Our laboratories fill 96-well plates by hand, one row at a time, all day.
We need a hand-held, battery-powered electronic pipette with twelve channels, for 10 to 200 µL.

1. Quantity: 3,000 a year.
2. Channels stand at 9 mm pitch. They take standard 200 µL tips on cones of 4.75 mm at the end, widening 0.07 mm per mm for 10 mm. Tips seat 7 mm deep.
3. Our tips have 6.8 mm collars and a sealing ring inside. Each takes 8.7 N to seat fully and 6.1 N to pull off, and lets go after 0.57 mm.
4. One push of 60 N into the rack must load a sealed row. Any single cone must bear 30 N.
5. Volume steps are 0.1 µL or finer. At 200 µL every channel is within 2 µL. At least 20 µL more is available for blow-out.
6. A full fill or a full delivery takes 2 s at most.
7. One thumb ejects all twelve tips, with at most 30 N and 8 mm of travel. A push of 80 N against a jam does no damage.
8. The row turns to any angle under the handle with less than 5 N at its end, and stays there.
9. Everything that sample vapour reaches comes away from the electronics by hand and withstands 121 °C steam for 20 minutes. The outside is wiped with 70% ethanol.
10. Without tips: at most 320 g, 310 mm high and 145 mm wide. It hangs from the index finger between strokes.
11. Volume is read and set on the pipette itself. No control for setting or pipetting needs more than 5 N.
12. One charge gives 300 full fill-and-deliver cycles. Charging is by micro USB; our plugs have a 10.6 x 8.5 mm overmould.

## Design

**Two hundred microlitres inside a 9 mm pitch**

Each channel is a piston that moves air, so the sample never leaves the tip. I start with the bore. At 4 mm its area is 12.57 mm², so 200 µL takes 15.9 mm. A stop-to-stop stroke of 18.5 mm sweeps 232 µL, which covers the blow-out and leaves room at the stops.

A 3 mm bore would need 31 mm for 220 µL. That extra 12.6 mm is needed twice, in the cylinders and in the drive, and takes the pipette to about 303 mm of the 310 allowed. A 5 mm bore shortens everything, but it turns each error of piston height into 56% more volume.

One stepper drives all twelve pistons through its own lead screw, Tr3.5 x 1. With 200 steps a turn, one step is 0.005 mm, or 0.063 µL. A 2 mm lead would halve the speed, but its step is 0.126 µL, which fails the brief. At 1 mm the stroke takes 18.5 turns, so 1.6 s means about 700 rpm.

The pistons hang on one bar, 105 mm long, and the bar must stay level. A sleeve 30.5 mm long runs on a ground 4 mm shaft with 0.015 mm of play. The end channels, 49.5 mm out, can then tilt by 0.015 / 30.5 x 49.5 = 0.024 mm. A sleeve only as long as the bar is deep, 10 mm, would allow 0.074 mm, or 0.9 µL. Bending adds up to 0.04 mm when the seals break away at about 0.5 N each. Together that is 0.8 µL of the 2 µL allowed.

Each seal is an EPDM cap with a hollow skirt, 4.3 mm across its lip in the 4 mm bore. I estimate 6 N of breakaway drag for twelve greased seals. The return spring gives 8.7 N at the top and 12.1 N at the bottom, so it lifts the pistons on its own and keeps the pushrod against the drive nut. That takes out the backlash. The motor's worst load is 12.1 + 6 = 18 N. On a 3 mm pitch diameter, with thread friction near 0.15, this needs about 18 x 1.5 x 0.27 = 7 N mm.

**Getting twelve tips off with one thumb**

A separate stripper comb would need its own guides beside the cylinders. I let the whole casing slide down instead, with twelve 6 mm holes in its floor.

If a flat floor met all the tips together, it would need 12 x 6.1 = 73 N. So the floor is bowed, 1.2 mm lower in the middle than at its ends, and meets the tips in pairs at 0.60, 0.64, 0.73, 0.89, 1.10 and 1.37 mm of travel. The peak comes as the fourth pair is met. The first three have already lost part of their grip, and the sum is 34 N.

Pushed directly, 34 N plus the springs is still over 30 N. A rocker between thumb and casing gives 25.8 / 12.4 = 2.08 to 1. The thumb then feels 34 / 2.08 = 16 N, or about 21 N with springs and friction. The flat floor would need 35 N at the thumb even with this rocker, so I need both measures.

I want 4.4 mm of casing travel, to throw the tips well clear of their grip. At 2.08 to 1 throughout, that takes 9.2 mm of thumb, which is over the limit. So after 3.85 mm the push bar's toe meets the collar and drives it one to one. By then the casing has moved 1.85 mm and only the last pair has a trace of grip. The button's full travel is 6.4 mm.

**A head that turns, comes off and goes in the autoclave**

The cylinders, pistons, frame and casing form a head that hangs from the handle by a neck. A coupling nut with a 28 x 1.5 thread holds the neck's flange against the chassis, and seven turns free it. Nothing has to be unhooked, because the pushrod only butts against the drive nut. The ejector crosses the joint in the same way: a round collar in the handle presses four prongs of the lid, which pass through the flange. A ring on prongs works at any angle of the head.

A wave washer of about 40 N in the nut gives the turning friction: 2 x 40 x 0.14 x 11.7 mm = 130 N mm. At the casing's ears, 60 mm out, that is 2.2 N, and a little more to start.

The head's materials follow from the steam. Pistons, bar, pushrod and neck are PEI; the nut is PPSU; frame, casing and lid are PP-GF30; the cylinders are medical PP. Springs, clips and shaft are stainless. The parts that stay in the handle can be PC, acetal and PA6-GF30.

**What the hand holds**

The handle is a pair of PC shells, 34 mm wide at the neck and 48 mm near the top. A hook reaches about 25 mm behind it for the index finger. The motor sits in the grip, in line with the pistons. The board lies above it behind the keys, with the cell at the rear under its own door. Two rocking keys and a run key work five tactile switches, and foam pads keep the keys off them. The run key needs about 3 N. The charging opening, 11.4 x 9.2 mm, is closed by a tethered silicone plug.

A stroke draws about 0.85 A, so a fill and a delivery use 0.85 x 3.2 s = 0.76 mAh. Three hundred cycles take 227 mAh. I choose a 450 mAh cell, which leaves about half for display, controller and ageing.

**Making it**

At 3,000 a year, with twelve cylinders and twelve pistons in each, nearly every rigid piece is injection moulded. That asks for even walls, 1.4 mm in the shells, and draft. The cylinder is parted at its flange, so no line crosses a cone. An error of 0.02 mm in cone diameter moves a tip's seat by 0.3 mm, so the twelve cones of a head come from one cavity and lot. Some holes are finished afterwards for their fit: the sleeve and the shaft's seats are reamed, and the drive nut is tapped. Seals and plug are compression moulded, the clips stamped, the shaft turned and ground. Motor, display, cell, photosensor, switches, wave washer, pins, E-clips and screws are bought.

The head goes together first. Pistons go into the bar under their spring clips. Washer, nut, lid, return spring and pushrod go on the neck, then the bar, seals and cylinders. This lies in the rear frame half as in a tray. The guide shaft is pressed in, the front half closes it, and the casing is screwed to the lid. The chassis takes nut, motor, sensor, collar, rocker and push bar. Fascia, board and chassis then go into the front shell, followed by the ejector button, the port plug, the rear shell, the cell and its door. The head screws on last. Each pipette is leak-tested and calibrated by weighing.

**Against the brief**

1. 3,000 a year: met by the processes chosen; not costed.
2. Pitch and cones: met, 9 mm and 4.75 mm widening 0.07 mm per mm.
3. Our tips: met; the floor stands at least 0.6 mm above seated collars. Tight solid-collared tips forced on one by one may have to be pulled off by hand.
4. Loading: to be tested. Full depth needs 12 x 8.7 = 104 N. At 60 N the tips stop about 0.25 mm short, with 0.023 mm of press instead of 0.04. A cone 0.02 mm too thin would keep only 0.003 mm, so the cones' tolerance has to be settled before release. A single cone's 30 N puts 1.1 MPa on its flange and some 20 MPa in the frame's shelves, against about 70 for PP-GF30: met. Pushed at one end, the head rocks by up to about 0.7 degrees.
5. Step 0.063 µL: met. Extra volume 32 µL, including room at the stops: met. Accuracy: to be tested, with 0.8 µL of the 2 µL used by the bar. The other 1.2 µL lets a bore stray 0.012 mm from the mean, which the moulder must confirm.
6. Stroke in 1.6 s: to be tested. It needs about 7 N mm at 700 rpm, where I estimate that the motor gives 11.
7. Ejection at 21 N and 6.4 mm: met by calculation. The 80 N jam: met by calculation in rocker and chassis, not yet shown for the lid, whose 1.4 mm top takes 80 x 2.08 = 166 N and has to be worked out. The rocker's ring, 3.7 x 4.2 mm a side, takes 80 x 13.4 / 2 = 536 N mm at 49 MPa. The rocker's pin then pushes up on the chassis with 86 N, half on each side. Two gussets, 9 mm high, lead this into the drive nut's guides above the neck's bore. There 7.3 mm of 1.3 mm wall takes 43 x 7 = 301 N mm at 26 MPa, or 31 MPa with the thrust, against about 100 for moist PA6-GF30. Gussets 3 mm high would leave only 2.4 mm of wall, where the same bending gives about 240 MPa.
8. Turning: met, at most 160 / 60 = 2.7 N to start. Staying: met, as friction holds against 2.2 N at the end.
9. The head unscrews by hand: met. Steam: the materials bear 121 °C, but the seals must be regreased each time, and the fits after many cycles are to be tested. So is the ethanol wipe, on PC shells under the stress of their screws. Regreasing means undoing six tapping screws, taking off two E-clips and pressing out the guide shaft; it stays open until the laboratories agree or a longer-lasting seal is found.
10. About 280 g, 278 mm high, 127 mm wide, with a hook for the index finger: met. It is heavy for a tool held all day, which is the price of motor, cell and a removable head.
11. Keys at up to 3.3 N: met. Volume is read on the 1.1 inch display and set with a rocking key: met.
12. Charge: met by calculation, to be tested with an aged cell. The plug has at least 0.3 mm of room a side: met.

design.py (build123d, millimetres) builds the pieces and their assembly, and ends with product, the parts list, where each made piece names the folder of its shop programs. Its other words: bodies: what moves as one, the first standing still; joins: how the copies of a body hold; joints: a tree, each at 0 in the pose drawn; after: joints that move first; holds_by: the pair that keeps a setting, or hand, or load; flexible: thin and springy; stops: copies that meet at the end of a range; loops: pins that close a linkage; couples: gears, screws, belts and cables; followers: pushed along until they touch; springs: their two ends; cables: drawn only; order: each copy with the way it comes from, and how far; show: about six seconds of the product at work; stands: false if it is held, hung or bolted down; comes_out: pulls right out; along: threaded on before the wire is fixed; prop: only held or worked on; bends: pressed aside as the other moves; yearly: how many are made in a year; spec: the ratings, loads, sizes and flows of such a product; unit: two parts of one bought reducer or screw; harnesses: wires and cables with their ends, holds and runs, cut to length. Part 1 of 2:

FILE: design.py
"""Electronic 12-channel pipette, 10-200 uL."""
from functools import cache
from math import asin, cos, degrees, pi, radians, sin, tan

from build123d import *


ADD, CUT, KEEP = Mode.ADD, Mode.SUBTRACT, Mode.INTERSECT
UP = (Align.CENTER, Align.CENTER, Align.MIN)
SIDES = (-1, 1)
WALL, DRAFT, RIB_DRAFT, PLAY = 1.4, 1, 0.6, 0.2
LAP, KERB, LEAD_IN = 0.8, 1.4, 0.7  # overlap of the shells and of the door, and chamfer where the head goes in
PILOT, CLEAR, SPOT, BOSS, CUP = 1.8, 2.5, 4.6, 4.6, 7.6  # holes and bosses for 2.2 mm tapping screws

# Channels: pitch 9 for 96-well plates, tip cone 200
CHANNELS, PITCH = 12, 9
CHANNEL_X = [(i - (CHANNELS - 1) / 2) * PITCH for i in range(CHANNELS)]
CONE_D, CONE_TAPER, CONE_L, NOSE_R, AIR_D = 4.75, 0.07, 10, 1, 1.6
BORE, BORE_Z, STROKE = 4, 13.8, 18.5  # sweeps 200 uL, and 32 uL more for blow-out and room at the stops
BARREL_D, CYLINDER_TOP, FLANGE_D, FLANGE_T, FLANGE_EDGE = 6.1, 38, 8.2, 1.9, 0.4
SEAL_Z, SEAL_L, GROOVE_D, KNOB_D, KNOB_L = 35.5, 1.6, 1.6, 2.1, 0.7
LIP_D, LIP_T, LIP_ROOT, LIP_L, CAP_T = 4.3, 0.3, 0.8, 1, 0.8
PISTON_D, PISTON_HEAD_D, PISTON_HEAD_T = 3, 4.2, 1.6

# Disposable tips: tip 200, seated on the cones with 0.04 of press
TIP_BORE, TIP_SEAT, TIP_L, TIP_COLLAR_D, TIP_COLLAR_H = 5.2, 7, 51, 6.8, 10
TIP_WALL, TIP_RIM, TIP_RIBS, TIP_END_D, TIP_ORIFICE = 0.35, 1, 6, 1, 0.5
TIP_RING, TIP_RING_H, TIP_RING_FLANK = (4.5, 5), 0.025, 0.3  # the sealing ring's crest lies between these depths
RISE = TIP_L - TIP_SEAT  # heights count from the cones' ends, which the tips hold this far above the floor

# Piston bar, frame and neck
BAR_W, BAR_D, BAR_H, BAR_TOP = 105, 12.4, 10, 74.5
CLIP_T, CLIP_SET, CLIP_Y, CLIP_W, CLIP_R, CLIP_BOSS, FINGER_W = 0.15, 0.25, 4.2, 4.2, 0.5, 5, 3.4
CLIP_SCREW_X = (PITCH, 3 * PITCH, 5 * PITCH)
GUIDE_D, GUIDE_PLAY, GUIDE_L, GUIDE_Y, GUIDE_Z, LUG_T, LUG_BORE = 4, 0.015, 58, 10.6, 25, 3, 3.95
SLEEVE_D, SLEEVE_L, SLEEVE_TOP = 7, 30.5, 78.4
E_CLIP_D, E_CLIP_OUTSIDE, E_CLIP_T, E_GROOVE_W = 3.2, 7, 0.6, 0.7  # DIN 6799
FRAME_W, FRAME_Y, FRAME_TOP, BEAM_Z, SHOE_X, SHOE_Y = 105.6, 6.7, 90.5, 80.6, 54.1, 9.1
FRAME_SCREWS, FRAME_SEAT_Y = ((4 * PITCH, 41.6), (2 * PITCH, 86.9)), 3
NECK_D, NECK_BORE, NECK_TOP, NECK_FLOOR, NECK_SEAT_D, GRIP = 13, 8.5, 134.2, 2, 12.6, 0.08
NECK_FLANGE_D, NECK_FLANGE_T, PEG_D, PEG_Z, BAND = 25.6, 2.2, 4.1, 85.4, 2.2
PUSHROD_W, PUSHROD_T, PUSHROD_TOP, PUSHROD_SEAT, PUSHROD_HOLE = 6, 4.4, 135, 0.8, 9.5
PUSHROD_HEAD_D, PUSHROD_HEAD_T, SPIGOT_D, SPIGOT_H, SPRING_PILOT_D, SPRING_PILOT_L = 8, 4, 4.7, 1.1, 6.3, 1.5

# Casing and lid, which slide down to strip the tips
CASING_W, CASING_D, CASING_R, CASING_WALL, CASING_DRAFT = 115, 25, 3, 1.1, 1.5
CASING_Z, BOW, FLOOR_T, FLOOR_Z, SEAM_Z, LID_TOP, STRIP_D = 7.6, 1.2, 1.6, 10.6, 92.5, 97, 6
RIB_W, RIB_H, RIB_END, RIB_BEND = 23, 5, 12, 30
EAR_X, EAR_R, EAR_H, LID_SEAT = 60, 3.7, 10, 2.4
LID_HUB_D, LID_HUB_H, PRONGS, PRONG_T, PRONG_W, PRONG_TOP = 19, 3, 4, 2.1, 4.6, 112
SKIRT_W, SKIRT_H, SKIRT_T = 102, 2, 1.1
STRIP, SPRING_X, SPRING_PEG_D, SPRING_PEG_L = 4.4, 27, 4.2, 9

# Handle: rows of height, half-width, half-depth and fullness (2 is an ellipse)
SHELL_Z, SHELL_TOP, ROOF_R, SHOULDER_R = 114.5, 275.5, 43, 4
HANDLE = [(112, 17.1, 17.1, 2), (145, 18.6, 17.5, 2.3), (178, 20.8, 17.5, 2.7), (211, 23, 17.5, 3), (244, 24, 17.5, 3.2), (277, 22.8, 17.5, 3.2)]
HOOK = [(12, 17, 213, 12), (20, 14.5, 216.3, 8), (28, 12.3, 218, 5.6), (36, 10.3, 218.4, 4.4), (43, 7.5, 218.4, 3.2)]  # y, half-width, z, half-height
DECK_Y, DOOR_Z, DOOR_SCREW, CREST_W, CREST_H = 7, 227, (17.3, 247), 36, 1.9
TOP_SCREW, GRIP_SCREW, MID_SCREW, MID_SEAT_Y, CRADLE_Z = (16.5, 262.5), (13.5, 200), (8.1, 147), 9.2, 179
PORT_Y, PORT_Z, PORT_H, PORT_D = -3.9, 246, 11.4, 9.2  # centred on the socket; takes a micro USB overmould of 10.6 x 8.5
PORT_SEAT_X, PORT_WALL, COVER_Y, COVER_Z = -21.9, 1.2, (-9.6, 1.8), (239.2, 256)
TETHER_Y, TETHER_Z, TETHER_D, TETHER_L, ANCHOR_D = -0.9, 254, 1.5, 10, 3.2
NUB_X, NUB_Y, NUB_H, NUB_T = -25.2, -14.5, 5.5, 1.6

# Fascia, screen and keys
FASCIA_Z, FASCIA_TOP = 172.5, 277.8
FASCIA = [(170, 17.9, 24, 3), (197, 18.4, 24, 3.6), (224, 18.7, 24, 6), (251, 18.7, 24, 6), (279, 18.5, 24, 6)]
TRACK_Y, PLINTH_Y, SCREEN_Y = -19.4, -23, -21.6
PROFILE = [(TRACK_Y, 165), (TRACK_Y, 207.5), (PLINTH_Y, 211.5), (PLINTH_Y, 244), (SCREEN_Y, 247.5), (SCREEN_Y, 285)]
FASCIA_SCREWS, FASCIA_SEAT_Y = ((12.5, 187), (12.5, 245)), -10.5
SCREEN_W, SCREEN_H, SCREEN_Z, WINDOW_T, WINDOW_LAP, WINDOW_R = 22.4, 16.4, 259.5, 0.5, 0.8, 1
DISPLAY, TAIL_Z = (26, 21.5, 2.2), 264
KEY_Y, KEY_CROWN, KEY_WALL, KEY_BEVEL, KEY_END = -24.6, 0.5, 1.1, 2, 1.3
ROCKER_KEY, ROCKER_KEY_Z, RUN_KEY, RUN_KEY_Z = (28, 7), (231.2, 238.4), (29.2, 9.2), 220.3
KEY_PIN_D, KEY_PIN_L, KEY_PIN_Y, KEY_PIN_Z, KEY_BORE = 1.5, 18, -19.8, 226.3, 1.65
KEY_GAP, PAD, PAD_X, PAD_Y, PAD_Z = 0.3, (3, 27, 4), 4.2, -17.5, 228.8

# Board and cell
BOARD_W, BOARD_H, BOARD_T, BOARD_CORNER, BOARD_Y, BOARD_Z = 39, 45, 1.6, 1.5, -6.8, 235
BOARD_SCREWS = [(s * 15.5, z) for s in SIDES for z in (216, 254)]
SWITCH_H, SWITCH_X, CLICK = 9.5, 8, 0.25
SWITCHES = [(s * SWITCH_X, z) for z in ROCKER_KEY_Z for s in SIDES] + [(0, RUN_KEY_Z)]
CELL, CELL_Z, CELL_PLUG_Z, HATCH_W, HATCH_H, HATCH_Z = (25, 32, 6), 238, 233.2, 26, 13, 235

# Coupling nut
NUT_Z, NUT_D, NUT_END_D, NUT_LIP, THREAD_D, THREAD_PITCH, THREAD_Z = 97.5, 34.4, 30.6, 1.9, 28, 1.5, (104, 112)
WASHER_BORE, WASHER_T, WASHER_H, NUT_STOP, NECK_STEP = 21.4, 0.3, 1.4, 0.75, 0.3

# Chassis and drive
SOCKET_Z, SOCKET_TOP, SOCKET_BORE, RELIEF_D, SOCKET_FLANGE_D = 103, 118, 21.4, 25, 30.4
RAIL_X, CHASSIS_Y, SHELF_Z, SHELF_T, SHELF_W, BULKHEAD_Z = 10.8, 6.5, 131.5, 3, 12, 162.5
MOTOR_Z, MOTOR_W, MOTOR_L, MOTOR_HOLES, MOTOR_BOSS_D, MOTOR_BOSS_H = 165.6, 20, 28, 16, 15, 1.5  # NEMA 8
SCREW_D, LEAD, SCREW_L = 3.5, 1, 28.5  # the motor's own screw, Tr3.5 x 1
SLIDER_W, SLIDER_D, SLIDER_TUBE_D, SLIDER_BORE = 7.4, 9.4, 7.2, 4.5
SENSOR_Z = 157

# Ejector
BUTTON_W, BUTTON_FOOT_W, BUTTON_Z, BUTTON_TOP, BUTTON_NOSE = 19, 16, 190.5, 206, (-28.5, 200.5)
PUSH, STEM_W, STEM_Z = 6.4, 5, 200.5
PUSH_BAR_W, PUSH_BAR_T, PUSH_BAR_Y, PUSH_BAR_TOP, POCKET = 10.4, 2.8, -11.8, 205, 0.6
SLOT_W, SLOT_TOP, SPRING_LUG_T = 4.2, 178, 2
PIVOT_Y, PIVOT_Z, PIVOT_D, PIVOT_L, NOSE_Y, NOSE_D, NOSE_W = 12.4, 128.5, 2, 10, -13.4, 2, 7.6
ROCKER_T, ROCKER_UNDER, RING_D, RING_BORE, TAIL_W, BUMP_X, BUMP_R, LUG_W = 4.2, 1.5, 21, (15.4, 13.6), 5, 9, 2.5, 2.4
COLLAR_BORE, COLLAR_EYE, COLLAR_T, TOE_Y, TOE_PAD = 16, 13.2, 2, -7, (6, 1.2, 0.5)

# Springs: wire, outside diameter, active coils, free length, fitted length
RETURN_SPRING = (0.7, 8, 30, 97, PUSHROD_TOP - PUSHROD_HEAD_T - BEAM_Z - NECK_FLOOR)
CASING_SPRING = (0.45, 6, 9, 21.5, LID_TOP - WALL - BEAM_Z)
BUTTON_SPRING = (0.35, 3.7, 10, 16.5, SLOT_TOP - BULKHEAD_Z - SPRING_LUG_T)

COLLAR_TOP = PIVOT_Z - ROCKER_UNDER - BUMP_R
SLIDER_HEAD_Z = NECK_TOP + STROKE
SWITCH_TOP_Y = BOARD_Y - SWITCH_H
KEY_BACK = PLINTH_Y + WALL + KEY_WALL
GUIDE_LUG_Z = (GUIDE_Z, GUIDE_Z + GUIDE_L - LUG_T)
E_GROOVES = (LUG_T + 0.1, GUIDE_L - LUG_T - 0.1 - E_GROOVE_W)
NECK_FOOT_D = NECK_D - 2 * (SOCKET_Z - NECK_FLANGE_T - BEAM_Z) * tan(radians(RIB_DRAFT))
PUSH_BAR_MID = PUSH_BAR_Y - PUSH_BAR_T / 2
MOTOR_THREADS = [(s * MOTOR_HOLES / 2, t * MOTOR_HOLES / 2) for s in SIDES for t in SIDES]
MOTOR_SCREWS = [(x, y) for x, y in MOTOR_THREADS if x == -y]


def lean(length, angle=RIB_DRAFT):
    return abs(length) * tan(radians(angle))


def pair(*places):
    return [(s * x, z) for x, z in places for s in SIDES]


def at_y(y):
    """A sketch plane with x to the right and z up; it extrudes toward the front."""
    return Plane.XZ.offset(-y)


def rib(width, z0, z1, y0, y1, x=0, mode=ADD, draft=RIB_DRAFT):
    """A drafted block along y that has its sizes at y0."""
    with BuildSketch(at_y(y0)) as section:
        with Locations((x, (z0 + z1) / 2)):
            Rectangle(width, z1 - z0)
    extrude(section.sketch, y0 - y1, taper=draft, mode=mode)


def pegs(places, d, tip, root, mode=ADD, draft=RIB_DRAFT):
    """Drafted bosses or holes along y at each (x, z), d across at the tip."""
    planes = [Plane((x, tip, z), z_dir=(0, root - tip, 0)) for x, z in places]
    add([Solid.make_cone(d / 2, d / 2 + lean(root - tip, draft), abs(root - tip), p) for p in planes], mode=mode)


def posts(places, d, tip, root, mode=ADD, draft=RIB_DRAFT):
    """Drafted bosses or holes along z at each (x, y), d across at the tip."""
    planes = [Plane((x, y, tip), z_dir=(0, 0, root - tip)) for x, y in places]
    add([Solid.make_cone(d / 2, d / 2 + lean(root - tip, draft), abs(root - tip), p) for p in planes], mode=mode)


def holes(places, d, z0, z1, mode=CUT):
    with Locations([(x, y, z0) for x, y in places]):
        Cylinder(d / 2, z1 - z0, align=UP, mode=mode)


def turned(*outline, mode=ADD):
    """Revolves an outline of (radius, z) about the axis."""
    with BuildSketch(Plane.XZ) as section:
        Polygon(*outline, align=None)
    revolve(section.sketch.faces(), Axis.Z, mode=mode)


# ---------------------------------------------------------------- handle

def half_section(z, half, depth, n):
    """The front half of a superellipse, leaning in from the parting plane."""
    points = []
    for k in range(13):
        c, s = cos(k * pi / 12), abs(sin(k * pi / 12))
        r = (abs(c) ** n + s ** n) ** (-1 / n)
        points.append((r * c * (half - lean(depth * r * s, DRAFT)), -depth * r * s, z))
    ways = [Vector(-lean(1, DRAFT), s, 0) * depth * pi / 12 for s in SIDES]
    return Face(Wire([Edge.make_spline(points, ways, parameters=list(range(13)), scale=False), Edge.make_line(points[-1], points[0])]))


@cache
def handle_body(inset=0, side=-1):
    with BuildPart() as body:
        loft([half_section(z, half - inset, depth - inset, n) for z, half, depth, n in HANDLE])
        with BuildSketch(at_y(0)):
            with Locations((0, SHELL_TOP - ROOF_R)):
                Circle(ROOF_R - inset)
                Rectangle(2 * ROOF_R - 10, SHELL_TOP - ROOF_R - SHELL_Z - inset, align=(Align.CENTER, Align.MAX))
        extrude(amount=25, taper=RIB_DRAFT, mode=KEEP)
        fillet([e for e in body.edges() if e.bounding_box().min.Z > SCREEN_Z and e.bounding_box().min.Y < -1], SHOULDER_R - inset)
    return body.part if side < 0 else body.part.mirror(Plane.XZ)


def hook_body(inset=0):
    with BuildPart() as hook:
        for y, half, z, high in HOOK:
            with BuildSketch(at_y(min(y, HOOK[-1][0] - inset))):
                with Locations((0, z)):
                    Ellipse(half - inset, high - inset)
        loft()
        if not inset:
            fillet(hook.faces().sort_by(Axis.Y)[-1].edges(), 1.2)
    return hook.part


def seam(outer, inner, y=0):
    """The band between two insets of the handle's outline at y."""
    big, small = (section(handle_body(inset, 1), at_y(y), mode=Mode.PRIVATE) for inset in (outer, inner))
    return big - small


def port_pad(end):
    rib(6, COVER_Z[0] - PORT_WALL, COVER_Z[1] + PORT_WALL, 0, end, x=PORT_SEAT_X + PORT_WALL - 3, draft=-RIB_DRAFT)


def port_notch(side):
    """One shell's share of the charging port, and of the rebate in which its cover seats."""
    rib(6, *COVER_Z, 0, COVER_Y[side > 0], x=PORT_SEAT_X - 3, mode=CUT)
    rib(4, PORT_Z - PORT_H / 2, PORT_Z + PORT_H / 2, 0, PORT_Y + side * PORT_D / 2, x=PORT_SEAT_X, mode=CUT)


def make_front_shell():
    with BuildPart() as ribs:
        for s in SIDES:
            rib(18, CRADLE_Z, CRADLE_Z + 1.1, 0, -20, x=s * (MOTOR_W / 2 + PLAY + 9.2), draft=-RIB_DRAFT)  # beside the motor
            rib(1.2, SHELF_Z, PUSH_BAR_TOP, PUSH_BAR_Y - PUSH_BAR_T - PLAY, -18, x=s * (PUSH_BAR_W / 2 - 1))  # runners for the push bar
        port_pad(-20)
        pegs(pair(TOP_SCREW, GRIP_SCREW), BOSS, 0, -20)
        pegs(pair(MID_SCREW), BOSS, -1, -20)
        pegs(BOARD_SCREWS, BOSS, BOARD_Y, -20)
        pegs(pair(*FASCIA_SCREWS), CUP, FASCIA_SEAT_Y, -20)
    with BuildPart() as shell:
        add(handle_body())
        add(handle_body(WALL) - ribs.part, mode=CUT)
        holes([(0, 0)], RELIEF_D + 2 * PLAY, SHELL_Z - 1, SHELL_Z + WALL + 0.5)
        extrude(seam(WALL / 2 - 0.05, WALL + PLAY), LAP + 0.1, dir=(0, -1, 0), mode=CUT)  # rebate for the rear shell's tongue
        pegs(pair(TOP_SCREW, GRIP_SCREW), PILOT - 0.1, -11.5, 0, CUT)
        pegs(pair(MID_SCREW), PILOT - 0.1, -14, -1, CUT)
        pegs(BOARD_SCREWS, PILOT, -13, BOARD_Y, CUT)
        pegs(pair(*FASCIA_SCREWS), BOSS + 3 * PLAY, FASCIA_SEAT_Y - WALL, -20, CUT)
        pegs(pair(*FASCIA_SCREWS), CLEAR, FASCIA_SEAT_Y - WALL, FASCIA_SEAT_Y, CUT)
        pegs(SWITCHES, SPOT, -13, -20, CUT)
        pegs([(0, KEY_PIN_Z + 0.4), (0, KEY_PIN_Z + KEY_PIN_L - 0.8)], 1.4, KEY_PIN_Y + KEY_PIN_D / 2, -17)  # keep the key pin in its seats
        rib(STEM_W + 3 * PLAY, STEM_Z - STEM_W / 2 - PUSH - PLAY, STEM_Z + STEM_W / 2 + PLAY, -14, -20, mode=CUT, draft=-DRAFT)
        rib(10, TAIL_Z - 2, TAIL_Z + 2, -14, -20, mode=CUT, draft=-DRAFT)  # for the display's tail
        port_notch(-1)
        rib(4, TETHER_Z + TETHER_Y, TETHER_Z - TETHER_Y, 0, 2 * TETHER_Y, x=PORT_SEAT_X, mode=CUT)  # the cover's tether slides here
    return shell.part


def cell_bay():
    """What the door and the cell take from the rear shell. It leaves a kerb and a step, which lap inside the door."""
    with BuildPart() as kerb:
        extrude(seam(WALL + PLAY, WALL + PLAY + 1, DECK_Y + KERB), 2 * KERB, dir=(0, -1, 0))
        rib(60, DOOR_SCREW[1] - CUP / 2, DOOR_SCREW[1] + CUP / 2, DECK_Y - 2, 20, mode=CUT, draft=-DRAFT)
    with BuildPart() as bay:
        rib(60, DOOR_Z, 290, DECK_Y, 25, draft=-DRAFT)
        add(kerb.part, mode=CUT)
        add(split(handle_body(WALL + PLAY / 2, 1), Plane((0, DECK_Y, DOOR_Z + KERB), z_dir=(0, lean(1, DRAFT), 1)), Keep.BOTTOM, Mode.PRIVATE), mode=CUT)
    return bay.part


def make_rear_shell():
    """With the finger hook, a deck for the cell, and a tongue that laps inside the front shell"""
    with BuildPart() as ribs:
        rib(60, DOOR_Z - 1, 290, DECK_Y - WALL, 25, draft=-DRAFT)
        for s in SIDES:
            rib(18, CRADLE_Z, CRADLE_Z + 1.1, 0, 20, x=s * (MOTOR_W / 2 + PLAY + 9.2), draft=-RIB_DRAFT)
        port_pad(DECK_Y)
        pegs(pair(TOP_SCREW, GRIP_SCREW), CUP, 0, 20)
        pegs(pair(DOOR_SCREW), BOSS, 1, DECK_Y)
        pegs(pair(MID_SCREW), BOSS, 1, MID_SEAT_Y)
        pegs(pair(MID_SCREW), CUP, MID_SEAT_Y - WALL, 20)
    with BuildPart() as tongue:
        extrude(seam(WALL / 2, WALL - 0.05), LAP, dir=(0, -1, 0))
        rib(8, *COVER_Z, 1, -2 * LAP, x=PORT_SEAT_X, mode=CUT, draft=-DRAFT)
    with BuildPart() as shell:
        add([handle_body(0, 1), hook_body()])
        with BuildSketch(at_y(0)), Locations((0, SHELL_TOP - ROOF_R)):  # a crest closes the end of the fascia
            Circle(ROOF_R + CREST_H)
            Rectangle(CREST_W, 2 * ROOF_R, align=(Align.CENTER, Align.MIN), mode=KEEP)
        extrude(amount=-WALL)
        add(cell_bay(), mode=CUT)
        add(handle_body(WALL, 1) + hook_body(WALL) - ribs.part, mode=CUT)
        port_notch(1)
        add(tongue.part)
        holes([(0, 0)], RELIEF_D + 2 * PLAY, SHELL_Z - 1, SHELL_Z + WALL + 0.5)
        pegs(pair(TOP_SCREW, GRIP_SCREW), SPOT, 2, 20, CUT)
        pegs(pair(TOP_SCREW, GRIP_SCREW), CLEAR, 2, 0, CUT)
        pegs(pair(DOOR_SCREW), PILOT, 1, DECK_Y, CUT)
        pegs(pair(MID_SCREW), SPOT, MID_SEAT_Y, 20, CUT)
        pegs(pair(MID_SCREW), CLEAR - 0.1, MID_SEAT_Y, 1, CUT)
        rib(HATCH_W, HATCH_Z - HATCH_H / 2, HATCH_Z + HATCH_H / 2, DECK_Y, DECK_Y - WALL, mode=CUT)  # two fingers reach the cell's plug here
    return shell.part


def make_battery_door():
    with BuildPart() as room:
        add(handle_body(WALL, 1))
        pegs(pair(DOOR_SCREW), CUP, DECK_Y - 1, 20, CUT)
    with BuildPart() as door:
        add(handle_body(0, 1))
        rib(60, DOOR_Z + PLAY, 290, DECK_Y, 25, mode=KEEP)
        add(room.part, mode=CUT)
        pegs(pair(DOOR_SCREW), SPOT, DECK_Y + WALL, 20, CUT)
        pegs(pair(DOOR_SCREW), CLEAR, DECK_Y + WALL, DECK_Y, CUT)
    return door.part


@cache
def fascia_body(inset=0):
    with BuildPart() as body:
        loft([half_section(z, half - inset, depth - inset, n) for z, half, depth, n in FASCIA])
        with BuildSketch(at_y(0)):
            with Locations((0, (FASCIA_Z + FASCIA_TOP) / 2)):
                SlotOverall(FASCIA_TOP - FASCIA_Z - 2 * inset, 2 * (ROOF_R + FASCIA_TOP - SHELL_TOP - inset), rotation=90)
        extrude(amount=25, taper=DRAFT, mode=KEEP)
        with BuildSketch(Plane.YZ) as side:
            Polygon((5, PROFILE[0][1]), (5, PROFILE[-1][1]), *PROFILE[::-1], align=None)
            if inset:
                offset(amount=-inset, kind=Kind.INTERSECTION)
            fillet([v for v in side.vertices() if FASCIA_Z < v.Y < FASCIA_TOP], 2)
        extrude(amount=25, both=True, mode=KEEP)
    return body.part


def make_fascia():
    bosses, seat = pair(*FASCIA_SCREWS), KEY_PIN_Y + KEY_PIN_D / 2
    low, high = ROCKER_KEY_Z[0] - ROCKER_KEY[1] / 2 - PLAY, ROCKER_KEY_Z[1] + ROCKER_KEY[1] / 2 + PLAY
    with BuildPart() as fascia:
        add(fascia_body())
        add([fascia_body(WALL), handle_body(-0.1)], mode=CUT)
        pegs(bosses[:2], BOSS, FASCIA_SEAT_Y - WALL, TRACK_Y + 1)
        pegs(bosses[2:], BOSS, FASCIA_SEAT_Y - WALL, PLINTH_Y + WALL - 0.05)
        pegs(bosses[:2], PILOT, TRACK_Y + 1.4, FASCIA_SEAT_Y - WALL, CUT)
        pegs(bosses[2:], PILOT, SCREEN_Y + 1.4, FASCIA_SEAT_Y - WALL, CUT)
        rib(4.4, KEY_PIN_Z - 2, KEY_PIN_Z + KEY_PIN_L + 1.2, seat, PLINTH_Y + 1, draft=-DRAFT)  # seats of the key pin
        rib(KEY_PIN_D + 0.1, KEY_PIN_Z - 0.1, KEY_PIN_Z + KEY_PIN_L + 0.1, seat, seat - KEY_PIN_D, mode=CUT)
        with BuildSketch(at_y(-15)):
            with Locations((0, (low + high) / 2)):
                RectangleRounded(ROCKER_KEY[0] + 2 * PLAY, high - low, 0.7)
            with Locations((0, RUN_KEY_Z)):
                RectangleRounded(RUN_KEY[0] + 2 * PLAY, RUN_KEY[1] + 2 * PLAY, 1.2)
            with Locations((0, SCREEN_Z)):
                Rectangle(SCREEN_W, SCREEN_H)
            with Locations((0, STEM_Z - PUSH / 2)):
                Rectangle(STEM_W + 3 * PLAY, STEM_W + PUSH + 2 * PLAY)
        extrude(amount=10, mode=CUT)
        with BuildSketch(at_y(SCREEN_Y + WINDOW_T)):
            with Locations((0, SCREEN_Z)):
                RectangleRounded(SCREEN_W + 2 * WINDOW_LAP + PLAY, SCREEN_H + 2 * WINDOW_LAP + PLAY, WINDOW_R)
        extrude(amount=2, mode=CUT)
    return fascia.part


def make_window():
    with BuildPart() as window:
        with BuildSketch():
            RectangleRounded(SCREEN_W + 2 * WINDOW_LAP, SCREEN_H + 2 * WINDOW_LAP, WINDOW_R)
        extrude(amount=WINDOW_T)
    return window.part


def key_cap(width, height, radius, back, inset=0):
    """A crowned cap with bevelled ends, whose face looks to the front."""
    end, face = width / 2 - inset, KEY_Y + inset
    with BuildPart() as cap:
        with BuildSketch(at_y(back)):
            RectangleRounded(width - 2 * inset, height - 2 * inset, radius)
        extrude(amount=back - KEY_Y + 1, taper=DRAFT)
        with BuildSketch():
            with BuildLine():
                crown = ThreePointArc((KEY_BEVEL - end, face + KEY_CROWN), (0, face), (end - KEY_BEVEL, face + KEY_CROWN))
                Polyline(crown @ 1, (end, face + KEY_END), (end + 1, back + 1), (-end - 1, back + 1), (-end, face + KEY_END), crown @ 0)
            make_face()
        extrude(amount=height, both=True, mode=KEEP)
        if not inset:
            fillet([e for e in cap.edges() if e.bounding_box().max.Y < PLINTH_Y], 0.35)
    return cap.part


def make_rocker_key():
    hub = ROCKER_KEY[1] / 2 - PLAY
    with BuildPart() as key:
        add(key_cap(*ROCKER_KEY, 0.6, KEY_BACK))
        add(key_cap(*ROCKER_KEY, 0.6, KEY_BACK, KEY_WALL), mode=CUT)
        rib(3.6, -hub, hub, KEY_PIN_Y + 1.9, KEY_Y + 0.6, draft=-RIB_DRAFT)
        pegs(pair((SWITCH_X, 0)), 2.2, SWITCH_TOP_Y - KEY_GAP, KEY_Y + 0.9)
        holes([(0, KEY_PIN_Y)], KEY_BORE, -ROCKER_KEY[1], ROCKER_KEY[1])
    return key.part


def make_run_key():
    with BuildPart() as key:
        add(key_cap(*RUN_KEY, 1, KEY_BACK))
        for s in SIDES:  # tabs behind the fascia
            rib(4, -RUN_KEY[1] / 2 - 1.2, RUN_KEY[1] / 2 + 1.2, KEY_BACK, KEY_BACK - KEY_WALL, x=s * SWITCH_X)
        add(key_cap(*RUN_KEY, 0.5, KEY_BACK, KEY_WALL), mode=CUT)
        pegs([(0, 0)], 2.4, SWITCH_TOP_Y - KEY_GAP, KEY_Y + 0.6)
    return key.part


def make_key_pad():
    """Self-adhesive foam at its free thickness. The keys squeeze it by a quarter, and it holds them clear of their switches"""
    with BuildPart() as pad:
        with BuildSketch():
            RectangleRounded(*PAD[:2], 0.5)
        extrude(amount=PAD[2])
    return pad.part


def make_port_plug():
    """A flush cover on a plug, with a tab for a fingertip, and a tether whose anchor stays inside the handle."""
    (front, rear), (low, high), inside = COVER_Y, COVER_Z, PORT_SEAT_X + PORT_WALL
    with BuildPart() as blank:
        rib(6, low + PLAY, high - PLAY, rear - PLAY, front + PLAY, x=PORT_SEAT_X - 3)
    with BuildPart() as plug:
        add([blank.part & handle_body(0, side) for side in SIDES])
        with BuildSketch(Plane.YZ.offset(inside + PLAY)), Locations((PORT_Y, PORT_Z)):
            RectangleRounded(PORT_D + 0.3, PORT_H + 0.3, 0.4)
        extrude(amount=-PORT_WALL - 2 * PLAY)
        chamfer(plug.faces().sort_by(Axis.X)[-1].edges(), 0.3)
        with BuildSketch(at_y(TETHER_Y)), Locations((NUB_X + NUB_T / 2, PORT_Z)):
            RectangleRounded(NUB_T, NUB_H, 0.7)
        extrude(amount=TETHER_Y - NUB_Y)
        with Locations(Location((inside + TETHER_L, TETHER_Y, TETHER_Z), (0, 90, 0))):
            Cylinder(TETHER_D / 2, TETHER_L + PORT_WALL + PLAY, align=(Align.CENTER, Align.CENTER, Align.MAX))
            Cone(ANCHOR_D / 2, TETHER_D / 2, 2, align=UP)
    return plug.part


def make_board():
    """Its top side faces the rear."""
    with BuildPart() as board:
        with BuildSketch():
            RectangleRounded(BOARD_W, BOARD_H, BOARD_CORNER)
            with Locations([(x, z - BOARD_Z) for x, z in BOARD_SCREWS]):
                Circle(CLEAR / 2, mode=CUT)
        extrude(amount=BOARD_T)
    return board.part


# ---------------------------------------------------------------- drive

def disc(d, z0, z1):
    """A round plate whose faces are drafted along y."""
    with BuildPart() as plate:
        for s in SIDES:
            rib(d + 2, z0, z1, 0, s * d / 2 + s)
        holes([(0, 0)], d, z0 - 1, z1 + 1, KEEP)
    return plate.part


def chassis_bores(mode):
    """For the collar and the neck. The neck's seat has a lead-in, and runs on past the pushrod's head."""
    seat, mouth = NECK_SEAT_D / 2, SHELF_Z + PLAY
    posts([(0, 0)], SOCKET_BORE - PLAY, SOCKET_TOP, SOCKET_Z, mode)
    holes([(0, 0)], SOCKET_BORE - PLAY, SOCKET_TOP, mouth, mode)
    turned((0, mouth), (seat + LEAD_IN, mouth), (seat, mouth + LEAD_IN), (seat, PUSHROD_TOP + 1.5), (0, PUSHROD_TOP + 1.5), mode=mode)


def motor_holes(mode):
    holes([(0, 0)], MOTOR_BOSS_D + 0.1, MOTOR_Z - MOTOR_BOSS_H - PLAY, MOTOR_Z, mode)
    holes([(0, 0)], SCREW_D + 1, BULKHEAD_Z - PLAY, MOTOR_Z, mode)
    holes(MOTOR_SCREWS, 2.2, BULKHEAD_Z - PLAY, MOTOR_Z, mode)


def make_chassis():
    width, guide, back = 2 * (RAIL_X + WALL), SLIDER_W / 2 + PLAY, PUSH_BAR_Y + PLAY
    with BuildPart() as chassis:
        turned((0, SOCKET_Z), (NECK_FLANGE_D / 2, SOCKET_Z), (THREAD_D / 2, THREAD_Z[0]), (THREAD_D / 2, THREAD_Z[1]),
               (RELIEF_D / 2, THREAD_Z[1] + THREAD_PITCH), (RELIEF_D / 2, SOCKET_TOP - 1), (0, SOCKET_TOP - 1))
        add(disc(SOCKET_FLANGE_D, SHELL_Z + WALL, SOCKET_TOP))
        for end in (-CHASSIS_Y, CHASSIS_Y):
            for s in SIDES:
                rib(WALL, SOCKET_TOP - 1, MOTOR_Z - 1, 0, end, x=s * (RAIL_X + WALL / 2))  # outer rails
                rib(WALL, SHELF_Z + 1, BULKHEAD_Z + 1, 0, end, x=s * (guide + WALL / 2))  # the drive nut's guides
            rib(width - 1, SHELF_Z + 0.5, SHELF_Z + SHELF_T + 0.5, 0, end)
        for end in (back, PIVOT_Y + LUG_W):
            rib(SHELF_W, SHELF_Z, SHELF_Z + SHELF_T, 0, end)  # narrow, so that a key reaches the motor's screws
        for end in (back, MOTOR_W / 2 + PLAY):
            rib(width, BULKHEAD_Z, MOTOR_Z + 1, 0, end)  # motor plate
        rib(SLOT_W - PLAY, BULKHEAD_Z, BULKHEAD_Z + SPRING_LUG_T + lean(back), 0, PUSH_BAR_MID - 2)  # spring seat and stop of the push bar
        for s in SIDES:
            rib(RAIL_X - guide, SHELF_Z + 1, BULKHEAD_Z + 1, -1, 1, x=s * (RAIL_X + guide + 1) / 2, draft=0)  # webs
            rib(LUG_W, PIVOT_Z - LUG_W, SHELF_Z + 1, PIVOT_Y - 4, PIVOT_Y + LUG_W, x=s * (TAIL_W / 2 + PLAY + LUG_W / 2))  # rocker lugs
            rib(WALL, SHELF_Z + 1, SHELF_Z + 4 * SHELF_T, 0, PIVOT_Y, x=s * (guide + WALL / 2))  # gussets lead their load into the guides, well above the neck's bore
        pegs([(MID_SCREW[0], SENSOR_Z)], BOSS + 1.4, CHASSIS_Y, 0)
        pegs([(MID_SCREW[0], SENSOR_Z)], PILOT, -1, CHASSIS_Y, CUT)
        pegs(pair(MID_SCREW), CLEAR, -1, 1, CUT)
        chassis_bores(CUT)
        split(bisect_by=Plane.XY.offset(MOTOR_Z), keep=Keep.BOTTOM)
        motor_holes(CUT)
        with Locations((0, PIVOT_Y, PIVOT_Z)):
            Cylinder(PIVOT_D / 2, width, rotation=(0, 90, 0), mode=CUT)
    return chassis.part


def make_drive_nut():
    """A keyed head over z = 0, tapped Tr3.5 x 1 and greased, and a tube that bears on the pushrod."""
    with BuildPart() as nut:
        with BuildSketch():
            RectangleRounded(SLIDER_W, SLIDER_D, 0.5)
        extrude(amount=BULKHEAD_Z - SLIDER_HEAD_Z, taper=RIB_DRAFT)
        foot = PUSHROD_TOP - SLIDER_HEAD_Z
        posts([(0, 0)], SLIDER_TUBE_D - 2 * lean(foot), foot, 0)
        posts([(0, 0)], SLIDER_BORE, 0, foot, CUT)
        holes([(0, 0)], SCREW_D, 0, BULKHEAD_Z - SLIDER_HEAD_Z)
    return nut.part


# ---------------------------------------------------------------- ejector

def button_body(inset=0):
    back, height = TRACK_Y - PLAY, BUTTON_TOP - BUTTON_Z
    with BuildPart() as body:
        with BuildSketch(at_y(back)) as front:
            Polygon((BUTTON_FOOT_W / 2, BUTTON_Z), (BUTTON_W / 2, BUTTON_TOP), (-BUTTON_W / 2, BUTTON_TOP), (-BUTTON_FOOT_W / 2, BUTTON_Z), align=None)
            fillet(front.vertices(), 2.4)
            if inset:
                offset(amount=-inset)
        extrude(amount=12, taper=2)
        with BuildSketch(Plane.YZ) as side:
            Polygon((back + 4, BUTTON_Z - 4), (back + 4, BUTTON_TOP + 4), (back + 1, BUTTON_TOP + 3), BUTTON_NOSE, (back - 1, BUTTON_Z - height / 4), align=None)
            fillet(side.vertices().sort_by(Axis.X)[0], 2)
            if inset:
                offset(amount=-inset)
        extrude(amount=BUTTON_W, both=True, mode=KEEP)
    return body.part


def make_ejector_button():
    foot = PUSH_BAR_Y - PUSH_BAR_T + POCKET
    with BuildPart() as stem:
        rib(STEM_W, STEM_Z - STEM_W / 2, STEM_Z + STEM_W / 2, foot, BUTTON_NOSE[0], draft=-RIB_DRAFT)
    with BuildPart() as button:
        add(button_body())
        add(button_body(1.4) - stem.part, mode=CUT)
        add(split(stem.part, at_y(TRACK_Y - 1), keep=Keep.BOTTOM, mode=Mode.PRIVATE))
        pegs([(0, STEM_Z)], PILOT - lean(2 * (TRACK_Y - 6.5 - foot)), TRACK_Y - 6.5, foot, CUT)
    return button.part


def make_push_bar():
    """Its toe reaches under the rocker, and meets the collar within the ring of the lid's prongs"""
    foot, toe, roof = COLLAR_TOP - COLLAR_T + PUSH - STRIP, PIVOT_Z - ROCKER_UNDER - PLAY, PIVOT_Z + ROCKER_T - 0.5
    stop = BULKHEAD_Z + lean(PUSH_BAR_Y)
    with BuildPart() as bar:
        with BuildSketch(at_y(PUSH_BAR_Y)):
            with Locations((0, (foot + PUSH_BAR_TOP) / 2)):
                Rectangle(PUSH_BAR_W, PUSH_BAR_TOP - foot)
            with Locations((0, (toe + roof) / 2)):  # window and slot for the rocker's nose
                Rectangle(TAIL_W + 2 * PLAY, roof - toe, mode=CUT)
            with Locations((0, PIVOT_Z)):
                Rectangle(NOSE_W + 2 * PLAY, NOSE_D + PLAY, mode=CUT)
            with Locations((0, (stop + SLOT_TOP) / 2)):
                Rectangle(SLOT_W, SLOT_TOP - stop, mode=CUT)
            with Locations((0, STEM_Z)):
                Circle(CLEAR / 2, mode=CUT)
        extrude(amount=PUSH_BAR_T)
        rib(PUSH_BAR_W, foot, SHELF_Z - 2 * PLAY, PUSH_BAR_Y, PUSH_BAR_Y + 2)  # cheeks stiffen the slot
        rib(NOSE_W + 2 * PLAY, toe, SHELF_Z, PUSH_BAR_Y, TOE_Y, mode=CUT, draft=-RIB_DRAFT)
        rib(PUSH_BAR_W, foot, toe, PUSH_BAR_Y, TOE_Y)
        posts([(0, PUSH_BAR_MID)], 2.2, SLOT_TOP - 1.8, SLOT_TOP, draft=5)  # spring peg
        pegs([(0, STEM_Z)], SPOT, PUSH_BAR_Y - POCKET, PUSH_BAR_Y, CUT)
        rib(STEM_W + PLAY, STEM_Z - STEM_W / 2 - 0.1, STEM_Z + STEM_W / 2 + 0.1, PUSH_BAR_Y - PUSH_BAR_T, PUSH_BAR_Y - PUSH_BAR_T + POCKET, mode=CUT)
    return bar.part


def make_rocker():
    """Doubles the thumb's force until the push bar meets the collar"""
    with BuildPart() as rocker:
        with BuildSketch(Plane.XY.offset(-ROCKER_UNDER)):
            Ellipse(RING_D / 2, RING_D / 2 - 0.6)
            with Locations((0, (PIVOT_Y + NOSE_Y) / 2)):
                Rectangle(TAIL_W, PIVOT_Y - NOSE_Y)
            SlotOverall(*RING_BORE, rotation=90, mode=CUT)
        extrude(amount=ROCKER_T)
        with BuildSketch(Plane.YZ):
            with Locations((NOSE_Y, 0)):
                Circle(ROCKER_UNDER)
            with Locations((PIVOT_Y, 0)):
                Circle(PIVOT_D + PLAY)
        extrude(amount=TAIL_W / 2, both=True)
        with Locations((0, NOSE_Y)):
            Cylinder(NOSE_D / 2, NOSE_W, rotation=(0, 90, 0))
        with Locations([Location((s * BUMP_X, 0, -ROCKER_UNDER), (0, 90, -90)) for s in SIDES]):
            Cylinder(BUMP_R, 2, arc_size=180, align=(Align.CENTER, Align.MIN, Align.CENTER))
        with Locations((0, PIVOT_Y)):
            Cylinder((PIVOT_D + PLAY) / 2, TAIL_W, rotation=(0, 90, 0), mode=CUT)
    return rocker.part


def make_collar():
    """Its top is z = 0. The plate keys it between the rails, the push bar's toe meets the pad in its notch, and the funnel centres the neck"""
    outer, foot, eye, bore = SOCKET_BORE - 2 * PLAY, PRONG_TOP - COLLAR_TOP, COLLAR_EYE / 2, COLLAR_BORE / 2
    notch = -COLLAR_T - TOE_PAD[2]
    with BuildPart() as collar:
        with BuildSketch():
            RectangleRounded(outer, 2 * CHASSIS_Y, 0.5)
        extrude(amount=-COLLAR_T)
        posts([(0, 0)], outer - 0.3, foot, 0)
        with Locations((0, 0, notch)):
            Box(PUSH_BAR_W + 4 * PLAY, outer, -notch, align=(Align.CENTER, Align.MAX, Align.MIN), mode=CUT)
        with Locations((0, TOE_Y - TOE_PAD[1] / 2, notch)):
            Box(*TOE_PAD, align=UP)
        turned((0, foot), (bore, foot), (bore - 0.1, notch - 3), (eye, notch - 0.5), (eye, 0), (0, 0), mode=CUT)
    return collar.part


# ---------------------------------------------------------------- head

def make_coupling_nut():
    """The ring inside the wave washer stands 0.35 under the neck's flange: it leaves the head free to turn, and catches it when it is pulled down."""
    top, lip, seat = NUT_D / 2, NUT_Z + NUT_LIP, NECK_FLANGE_D / 2 + PLAY
    ring, bore = WASHER_BORE / 2 - PLAY, LID_HUB_D / 2 + PLAY
    with BuildPart() as nut:
        with BuildSketch(Plane.XZ) as section:
            with BuildLine():
                ThreePointArc((NUT_END_D / 2, NUT_Z), (top - 0.65, (NUT_Z + SHELL_Z) / 2), (top, SHELL_Z))
                Polyline((top, SHELL_Z), (THREAD_D / 2, SHELL_Z), (THREAD_D / 2, SOCKET_Z), (seat + 0.1, SOCKET_Z - 1), (seat, lip),
                         (ring, lip), (ring, lip + NUT_STOP), (bore, lip + NUT_STOP), (bore, NUT_Z), (NUT_END_D / 2, NUT_Z))
            make_face()
            fillet(section.vertices().group_by(Axis.Y)[0].sort_by(Axis.X)[-1], 1.5)
        revolve(axis=Axis.Z)
    return nut.part


def make_neck():
    under, eye, top = SOCKET_Z - NECK_FLANGE_T, PUSHROD_W / 2 + PLAY, NECK_D / 2 - lean(NECK_TOP - SOCKET_Z)
    step, ring = under - NECK_STEP, WASHER_BORE / 2 - PLAY
    with BuildPart() as neck:
        turned((eye, BEAM_Z), (NECK_FOOT_D / 2, BEAM_Z), (NECK_D / 2, step), (ring, step), (ring, under), (NECK_FLANGE_D / 2, under),
               (NECK_FLANGE_D / 2, SOCKET_Z), (NECK_D / 2, SOCKET_Z), (top, NECK_TOP - LEAD_IN), (top - LEAD_IN, NECK_TOP), (eye, NECK_TOP))
        posts([(0, 0)], NECK_BORE, BEAM_Z + NECK_FLOOR, NECK_TOP, CUT)
        with Locations((0, 0, step)), PolarLocations((LID_HUB_D - PRONG_T) / 2, PRONGS):
            Box(PRONG_T + 2 * PLAY, PRONG_W + 2 * PLAY, SOCKET_Z - step, align=UP, mode=CUT)
        with Locations((0, 0, PEG_Z)):
            Cylinder(PEG_D / 2, NECK_D, rotation=(90, 0, 0), mode=CUT)
    return neck.part


def make_pushrod():
    """Its oblong foot is keyed in the piston bar, whose top is z = 0; the spigot centres its head in the drive nut"""
    top = PUSHROD_TOP - BAR_TOP
    pilot = top - PUSHROD_HEAD_T - SPRING_PILOT_L
    with BuildPart() as rod:
        with BuildSketch(Plane.XY.offset(-PUSHROD_SEAT)):
            SlotOverall(PUSHROD_W, PUSHROD_T, rotation=90)
        extrude(amount=top)
        holes([(0, 0)], PUSHROD_HEAD_D, top - PUSHROD_HEAD_T, top, ADD)
        turned((0, pilot - SPRING_PILOT_D / 2), (SPRING_PILOT_D / 2, pilot), (SPRING_PILOT_D / 2, top), (0, top))  # centres the return spring under the head
        posts([(0, 0)], SPIGOT_D - 2 * SPIGOT_H, top + SPIGOT_H, top, draft=45)
        holes([(0, 0)], PILOT + 0.1, -PUSHROD_SEAT, PUSHROD_HOLE - PUSHROD_SEAT)
        holes([(0, 0)], PILOT, top - PUSHROD_HEAD_T, top + SPIGOT_H)  # cores the head
    return rod.part


def clip_screws():
    return [(s * x, s * CLIP_Y) for s in SIDES for x in CLIP_SCREW_X]


def make_piston_bar():
    """A channel whose top is z = 0, kept level by a long, greased sleeve on the guide shaft"""
    rail = PISTON_HEAD_T - CLIP_SET
    with BuildPart() as pocket:
        with BuildSketch(Plane.XY.offset(-BAR_H)):
            RectangleRounded(BAR_W - 2 * 1.1, BAR_D - 2 * 1.3, 0.6)
        extrude(amount=BAR_H - 2, taper=RIB_DRAFT)
        posts(clip_screws(), BOSS - 0.3, -CLIP_BOSS, 0, CUT)
    with BuildPart() as bar:
        with BuildSketch(Plane.XY.offset(-BAR_H)):
            RectangleRounded(BAR_W, BAR_D, 1)
            Rectangle(GUIDE_D, GUIDE_Y, align=(Align.CENTER, Align.MIN))
        extrude(amount=BAR_H, taper=RIB_DRAFT)
        for end in (SLEEVE_TOP - BAR_TOP, SLEEVE_TOP - SLEEVE_L - BAR_TOP):
            posts([(0, GUIDE_Y)], SLEEVE_D, -BAR_H, end, draft=-RIB_DRAFT)
        add(pocket.part, mode=CUT)
        with BuildSketch():
            SlotOverall(PUSHROD_W + 0.1, PUSHROD_T + 0.1, rotation=90)
        extrude(amount=-PUSHROD_SEAT, mode=CUT)
        with Locations([(s * (BAR_W / 4 + 0.5), s * (CLIP_Y + 0.1), 0) for s in SIDES]):  # rails under the clips
            Box(BAR_W / 2 - 4, 3.4, rail, align=UP)
        holes([(x, 0) for x in CHANNEL_X], PISTON_D + 0.3, -2, 0)
        holes([(0, 0)], CLEAR, -2, 0)
        posts(clip_screws(), PILOT - 0.1, -CLIP_BOSS, rail, CUT)
        holes([(0, GUIDE_Y)], GUIDE_D, -SLEEVE_L, SLEEVE_L)
    return bar.part


def make_guide_shaft():
    """Ground, pressed into the frame's lugs and grooved for two E-clips"""
    with BuildPart() as shaft:
        Cylinder((GUIDE_D - GUIDE_PLAY) / 2, GUIDE_L, align=UP)
        chamfer(shaft.edges().filter_by(GeomType.CIRCLE), 0.3)
        for z in E_GROOVES:
            holes([(0, 0)], GUIDE_D, z, z + E_GROOVE_W)
            holes([(0, 0)], E_CLIP_D, z, z + E_GROOVE_W, ADD)
    return shaft.part


def clip_outline():
    root, back, half = CLIP_Y - CLIP_W / 2, CLIP_Y + CLIP_W / 2, FINGER_W / 2
    comb = [p for x in CHANNEL_X[CHANNELS // 2:] for p in ((x - half, root), (x - half, -1), (x + half, -1), (x + half, root))]
    return [(comb[0][0], back), *comb[1:-1], (comb[-1][0], back)]


def make_spring_clip():
    """Six fingers, flat as stamped, that the piston heads bend up by CLIP_SET"""
    with BuildPart() as clip:
        with BuildSketch() as comb:
            Polygon(*clip_outline(), align=None)
            fillet(comb.vertices(), CLIP_R)
            with Locations([(x, CLIP_Y) for x in CLIP_SCREW_X]):
                Circle(CLEAR / 2 - 0.05, mode=CUT)
        extrude(amount=CLIP_T)
    return clip.part


def make_piston():
    """The seal's groove starts at z = 0"""
    r, head = PISTON_D / 2, BAR_TOP - SEAL_Z
    with BuildPart() as piston:
        turned((0, -KNOB_L), (GROOVE_D / 2 - 0.2, -KNOB_L), (KNOB_D / 2, -0.4), (KNOB_D / 2, 0), (GROOVE_D / 2, 0), (GROOVE_D / 2, SEAL_L), (r, SEAL_L), (r, head), (PISTON_HEAD_D / 2, head),
               (PISTON_HEAD_D / 2, head + PISTON_HEAD_T - 0.5), (0.6, head + PISTON_HEAD_T), (0, head + PISTON_HEAD_T))
    return piston.part


def make_lip_seal():
    """A greased cap over the piston's knob. Only the rim of its hollow, tapering skirt touches the bore, with about 0.7 N"""
    grip, body, root = GROOVE_D / 2 - 0.03, BORE / 2 - 0.15, -KNOB_L - CAP_T
    lip, end = LIP_D / 2, root - LIP_L
    with BuildPart() as seal:
        turned((0, root), (body - LIP_ROOT, root), (lip - LIP_T, end), (lip - 0.05, end), (lip, end + PLAY), (body, root), (body, SEAL_L),
               (grip, SEAL_L), (grip, 0), (KNOB_D / 2, 0), (KNOB_D / 2, -0.4), (GROOVE_D / 2 - 0.2, -KNOB_L), (0, -KNOB_L))
    return seal.part


def make_cylinder():
    """Tip cone 200 and barrel in one; the cone's end is z = 0."""
    under, root = CYLINDER_TOP - FLANGE_T, (CONE_D + CONE_TAPER * CONE_L) / 2
    with BuildPart() as cylinder:
        turned((AIR_D / 2 + lean(BORE_Z), 0), (CONE_D / 2, 0), (root, CONE_L), (root + 0.05, BORE_Z - 1.5), (BARREL_D / 2, BORE_Z - 0.8),
               (BARREL_D / 2 + lean(under - BORE_Z), under), (FLANGE_D / 2, under), (FLANGE_D / 2, CYLINDER_TOP), (BORE / 2 + 0.3, CYLINDER_TOP),
               (BORE / 2, CYLINDER_TOP - 0.8), (BORE / 2, BORE_Z), (AIR_D / 2, BORE_Z - 0.7))
        fillet(cylinder.edges().group_by(Axis.Z)[0].sort_by(SortBy.LENGTH)[-1], NOSE_R)
        chamfer(cylinder.edges().filter_by(GeomType.CIRCLE).group_by(SortBy.RADIUS)[-1], FLANGE_EDGE)  # leads it in between the shelves
    return cylinder.part

def make_frame_half():
    """Two of these, face to face, pinch the cylinders' flanges and the neck; the rear one carries the guide shaft"""
    back, row, thick = FRAME_Y + WALL, [(x, 0) for x in CHANNEL_X], lean(FRAME_Y)
    shelves = (FLOOR_Z + thick, CYLINDER_TOP - FLANGE_T - WALL, CYLINDER_TOP)
    beam = (BEAM_Z - WALL - thick, FRAME_TOP - WALL)
    with BuildPart() as frame:
        with BuildSketch(at_y(back)):
            Polygon(*[(s * x, z) for s in SIDES for x, z in [(FRAME_W / 2, FLOOR_Z), (FRAME_W / 2, 47), (SPRING_X + 6, FRAME_TOP + thick)][::s]], align=None)
            with Locations((0, GUIDE_Z + GUIDE_L / 2)):  # the bar's sleeve passes
                Rectangle(SLEEVE_D + 0.8, GUIDE_L - 2 * LUG_T, mode=CUT)
            with Locations(pair((16.5, 23), (39, 23))):
                RectangleRounded(19, 18, 3, mode=CUT)
            with Locations(pair((22.5, 61))):
                RectangleRounded(27, 26, 4, mode=CUT)
        extrude(amount=WALL)
        for z, width in zip(shelves, (2 * SHOE_X, FRAME_W, FRAME_W)):
            rib(width - 2 * thick, z, z + WALL, 0, FRAME_Y, draft=-RIB_DRAFT)
        for s in SIDES:  # the casing slides on these shoes and on the ends of the lowest shelf
            rib(3, FLOOR_Z + 0.5, FLOOR_Z + 2.5, back, SHOE_Y, x=s * CHANNEL_X[-1])
        rib(SLEEVE_D + 5, CYLINDER_TOP - 6, CYLINDER_TOP + 6, FRAME_Y - WALL, FRAME_Y, draft=-RIB_DRAFT)  # bridges the sleeve's slot
        for z in beam:
            rib(2 * SPRING_X + 11.6, z, z + WALL, 0, FRAME_Y, draft=-RIB_DRAFT)
        for x, _ in pair((NECK_D / 2 + 2, 0), (SPRING_X + 5, 0)):
            rib(1.2, BEAM_Z - 1, FRAME_TOP - 1, 0, FRAME_Y, x=x, draft=-RIB_DRAFT)
        for z0, z1 in ((BEAM_Z - 0.5, BEAM_Z + BAND), (FRAME_TOP - BAND, FRAME_TOP - 0.5)):  # bands that grip the neck
            rib(NECK_D + 4, z0, z1, 0, FRAME_Y, draft=-RIB_DRAFT)
        for z in GUIDE_LUG_Z:
            rib(GUIDE_D + 4, z, z + LUG_T, back, GUIDE_Y + 3.2)
        left = [(-x, z) for x, z in FRAME_SCREWS]
        pegs(pair(*FRAME_SCREWS), BOSS, 0, FRAME_Y)
        pegs(left, CUP - 0.6, FRAME_SEAT_Y - 1.1, FRAME_Y)
        pegs(left, SPOT, FRAME_SEAT_Y, back, CUT)
        pegs(left, CLEAR - 0.1, FRAME_SEAT_Y, 0, CUT)
        pegs(FRAME_SCREWS, PILOT - 0.1, back, 0, CUT)
        holes(row, CONE_D + CONE_TAPER * CONE_L + 0.25, FLOOR_Z - 1, BORE_Z)
        holes(row, BARREL_D + 0.6, BORE_Z, CYLINDER_TOP - 1)
        holes(row, PISTON_D + 0.6, CYLINDER_TOP - 1, CYLINDER_TOP + WALL + 0.3)
        holes([(0, 0)], PUSHROD_W + 0.6, beam[0] - 1, BEAM_Z)
        posts([(0, 0)], NECK_FOOT_D - GRIP, BEAM_Z, FRAME_TOP + 1, CUT)
        holes(pair((SPRING_X, 0)), CASING_SPRING[1] + 0.6, beam[1] - 1, FRAME_TOP + 1)
        pegs([(0, PEG_Z)], PEG_D - 0.15, NECK_BORE / 2 + 0.4, FRAME_Y)
        holes([(0, GUIDE_Y)], LUG_BORE, GUIDE_Z - 1, GUIDE_Z + GUIDE_L + 1)
    return frame.part


def casing_plan(z, inset):
    less = inset + lean(SEAM_Z - z, CASING_DRAFT)
    with BuildSketch(Plane.XY.offset(z)) as plan:
        RectangleRounded(CASING_W - 2 * less, CASING_D - 2 * less, CASING_R - inset)
    return plan.sketch


def rib_plan(z, inset):
    """The bevelled rib on both faces, which runs out toward the bottom."""
    out = RIB_H * (1 - (max(RIB_BEND - z, 0) / (RIB_BEND - RIB_END)) ** 2)
    x, y, bevel = RIB_W / 2 - 0.4 * inset, CASING_D / 2 - lean(SEAM_Z - z, CASING_DRAFT) + out - inset, RIB_H + 1
    with BuildSketch(Plane.XY.offset(z)) as plan:
        Rectangle(2 * (x + bevel), 2 * y)
        chamfer(plan.vertices(), bevel)
        fillet([v for v in plan.vertices() if abs(v.X) < x + 1], 4 - inset)
    return plan.sketch


def ear_plan(inset):
    x, y, tip = CASING_W / 2 - CASING_R + 0.5, CASING_D / 2 - 0.6, EAR_X + EAR_R
    with BuildSketch(Plane.XY.offset(SEAM_Z)) as plan:
        Polygon((x, -y), (tip, -2.6), (tip, 2.6), (x, y), (-x, y), (-tip, 2.6), (-tip, -2.6), (-x, -y), align=None)
        fillet([v for v in plan.vertices() if abs(v.X) > EAR_X], 4)
        if inset:
            offset(amount=-inset)
            Rectangle(2 * EAR_X - BOSS - 1, CASING_D, mode=KEEP)
    return plan.sketch
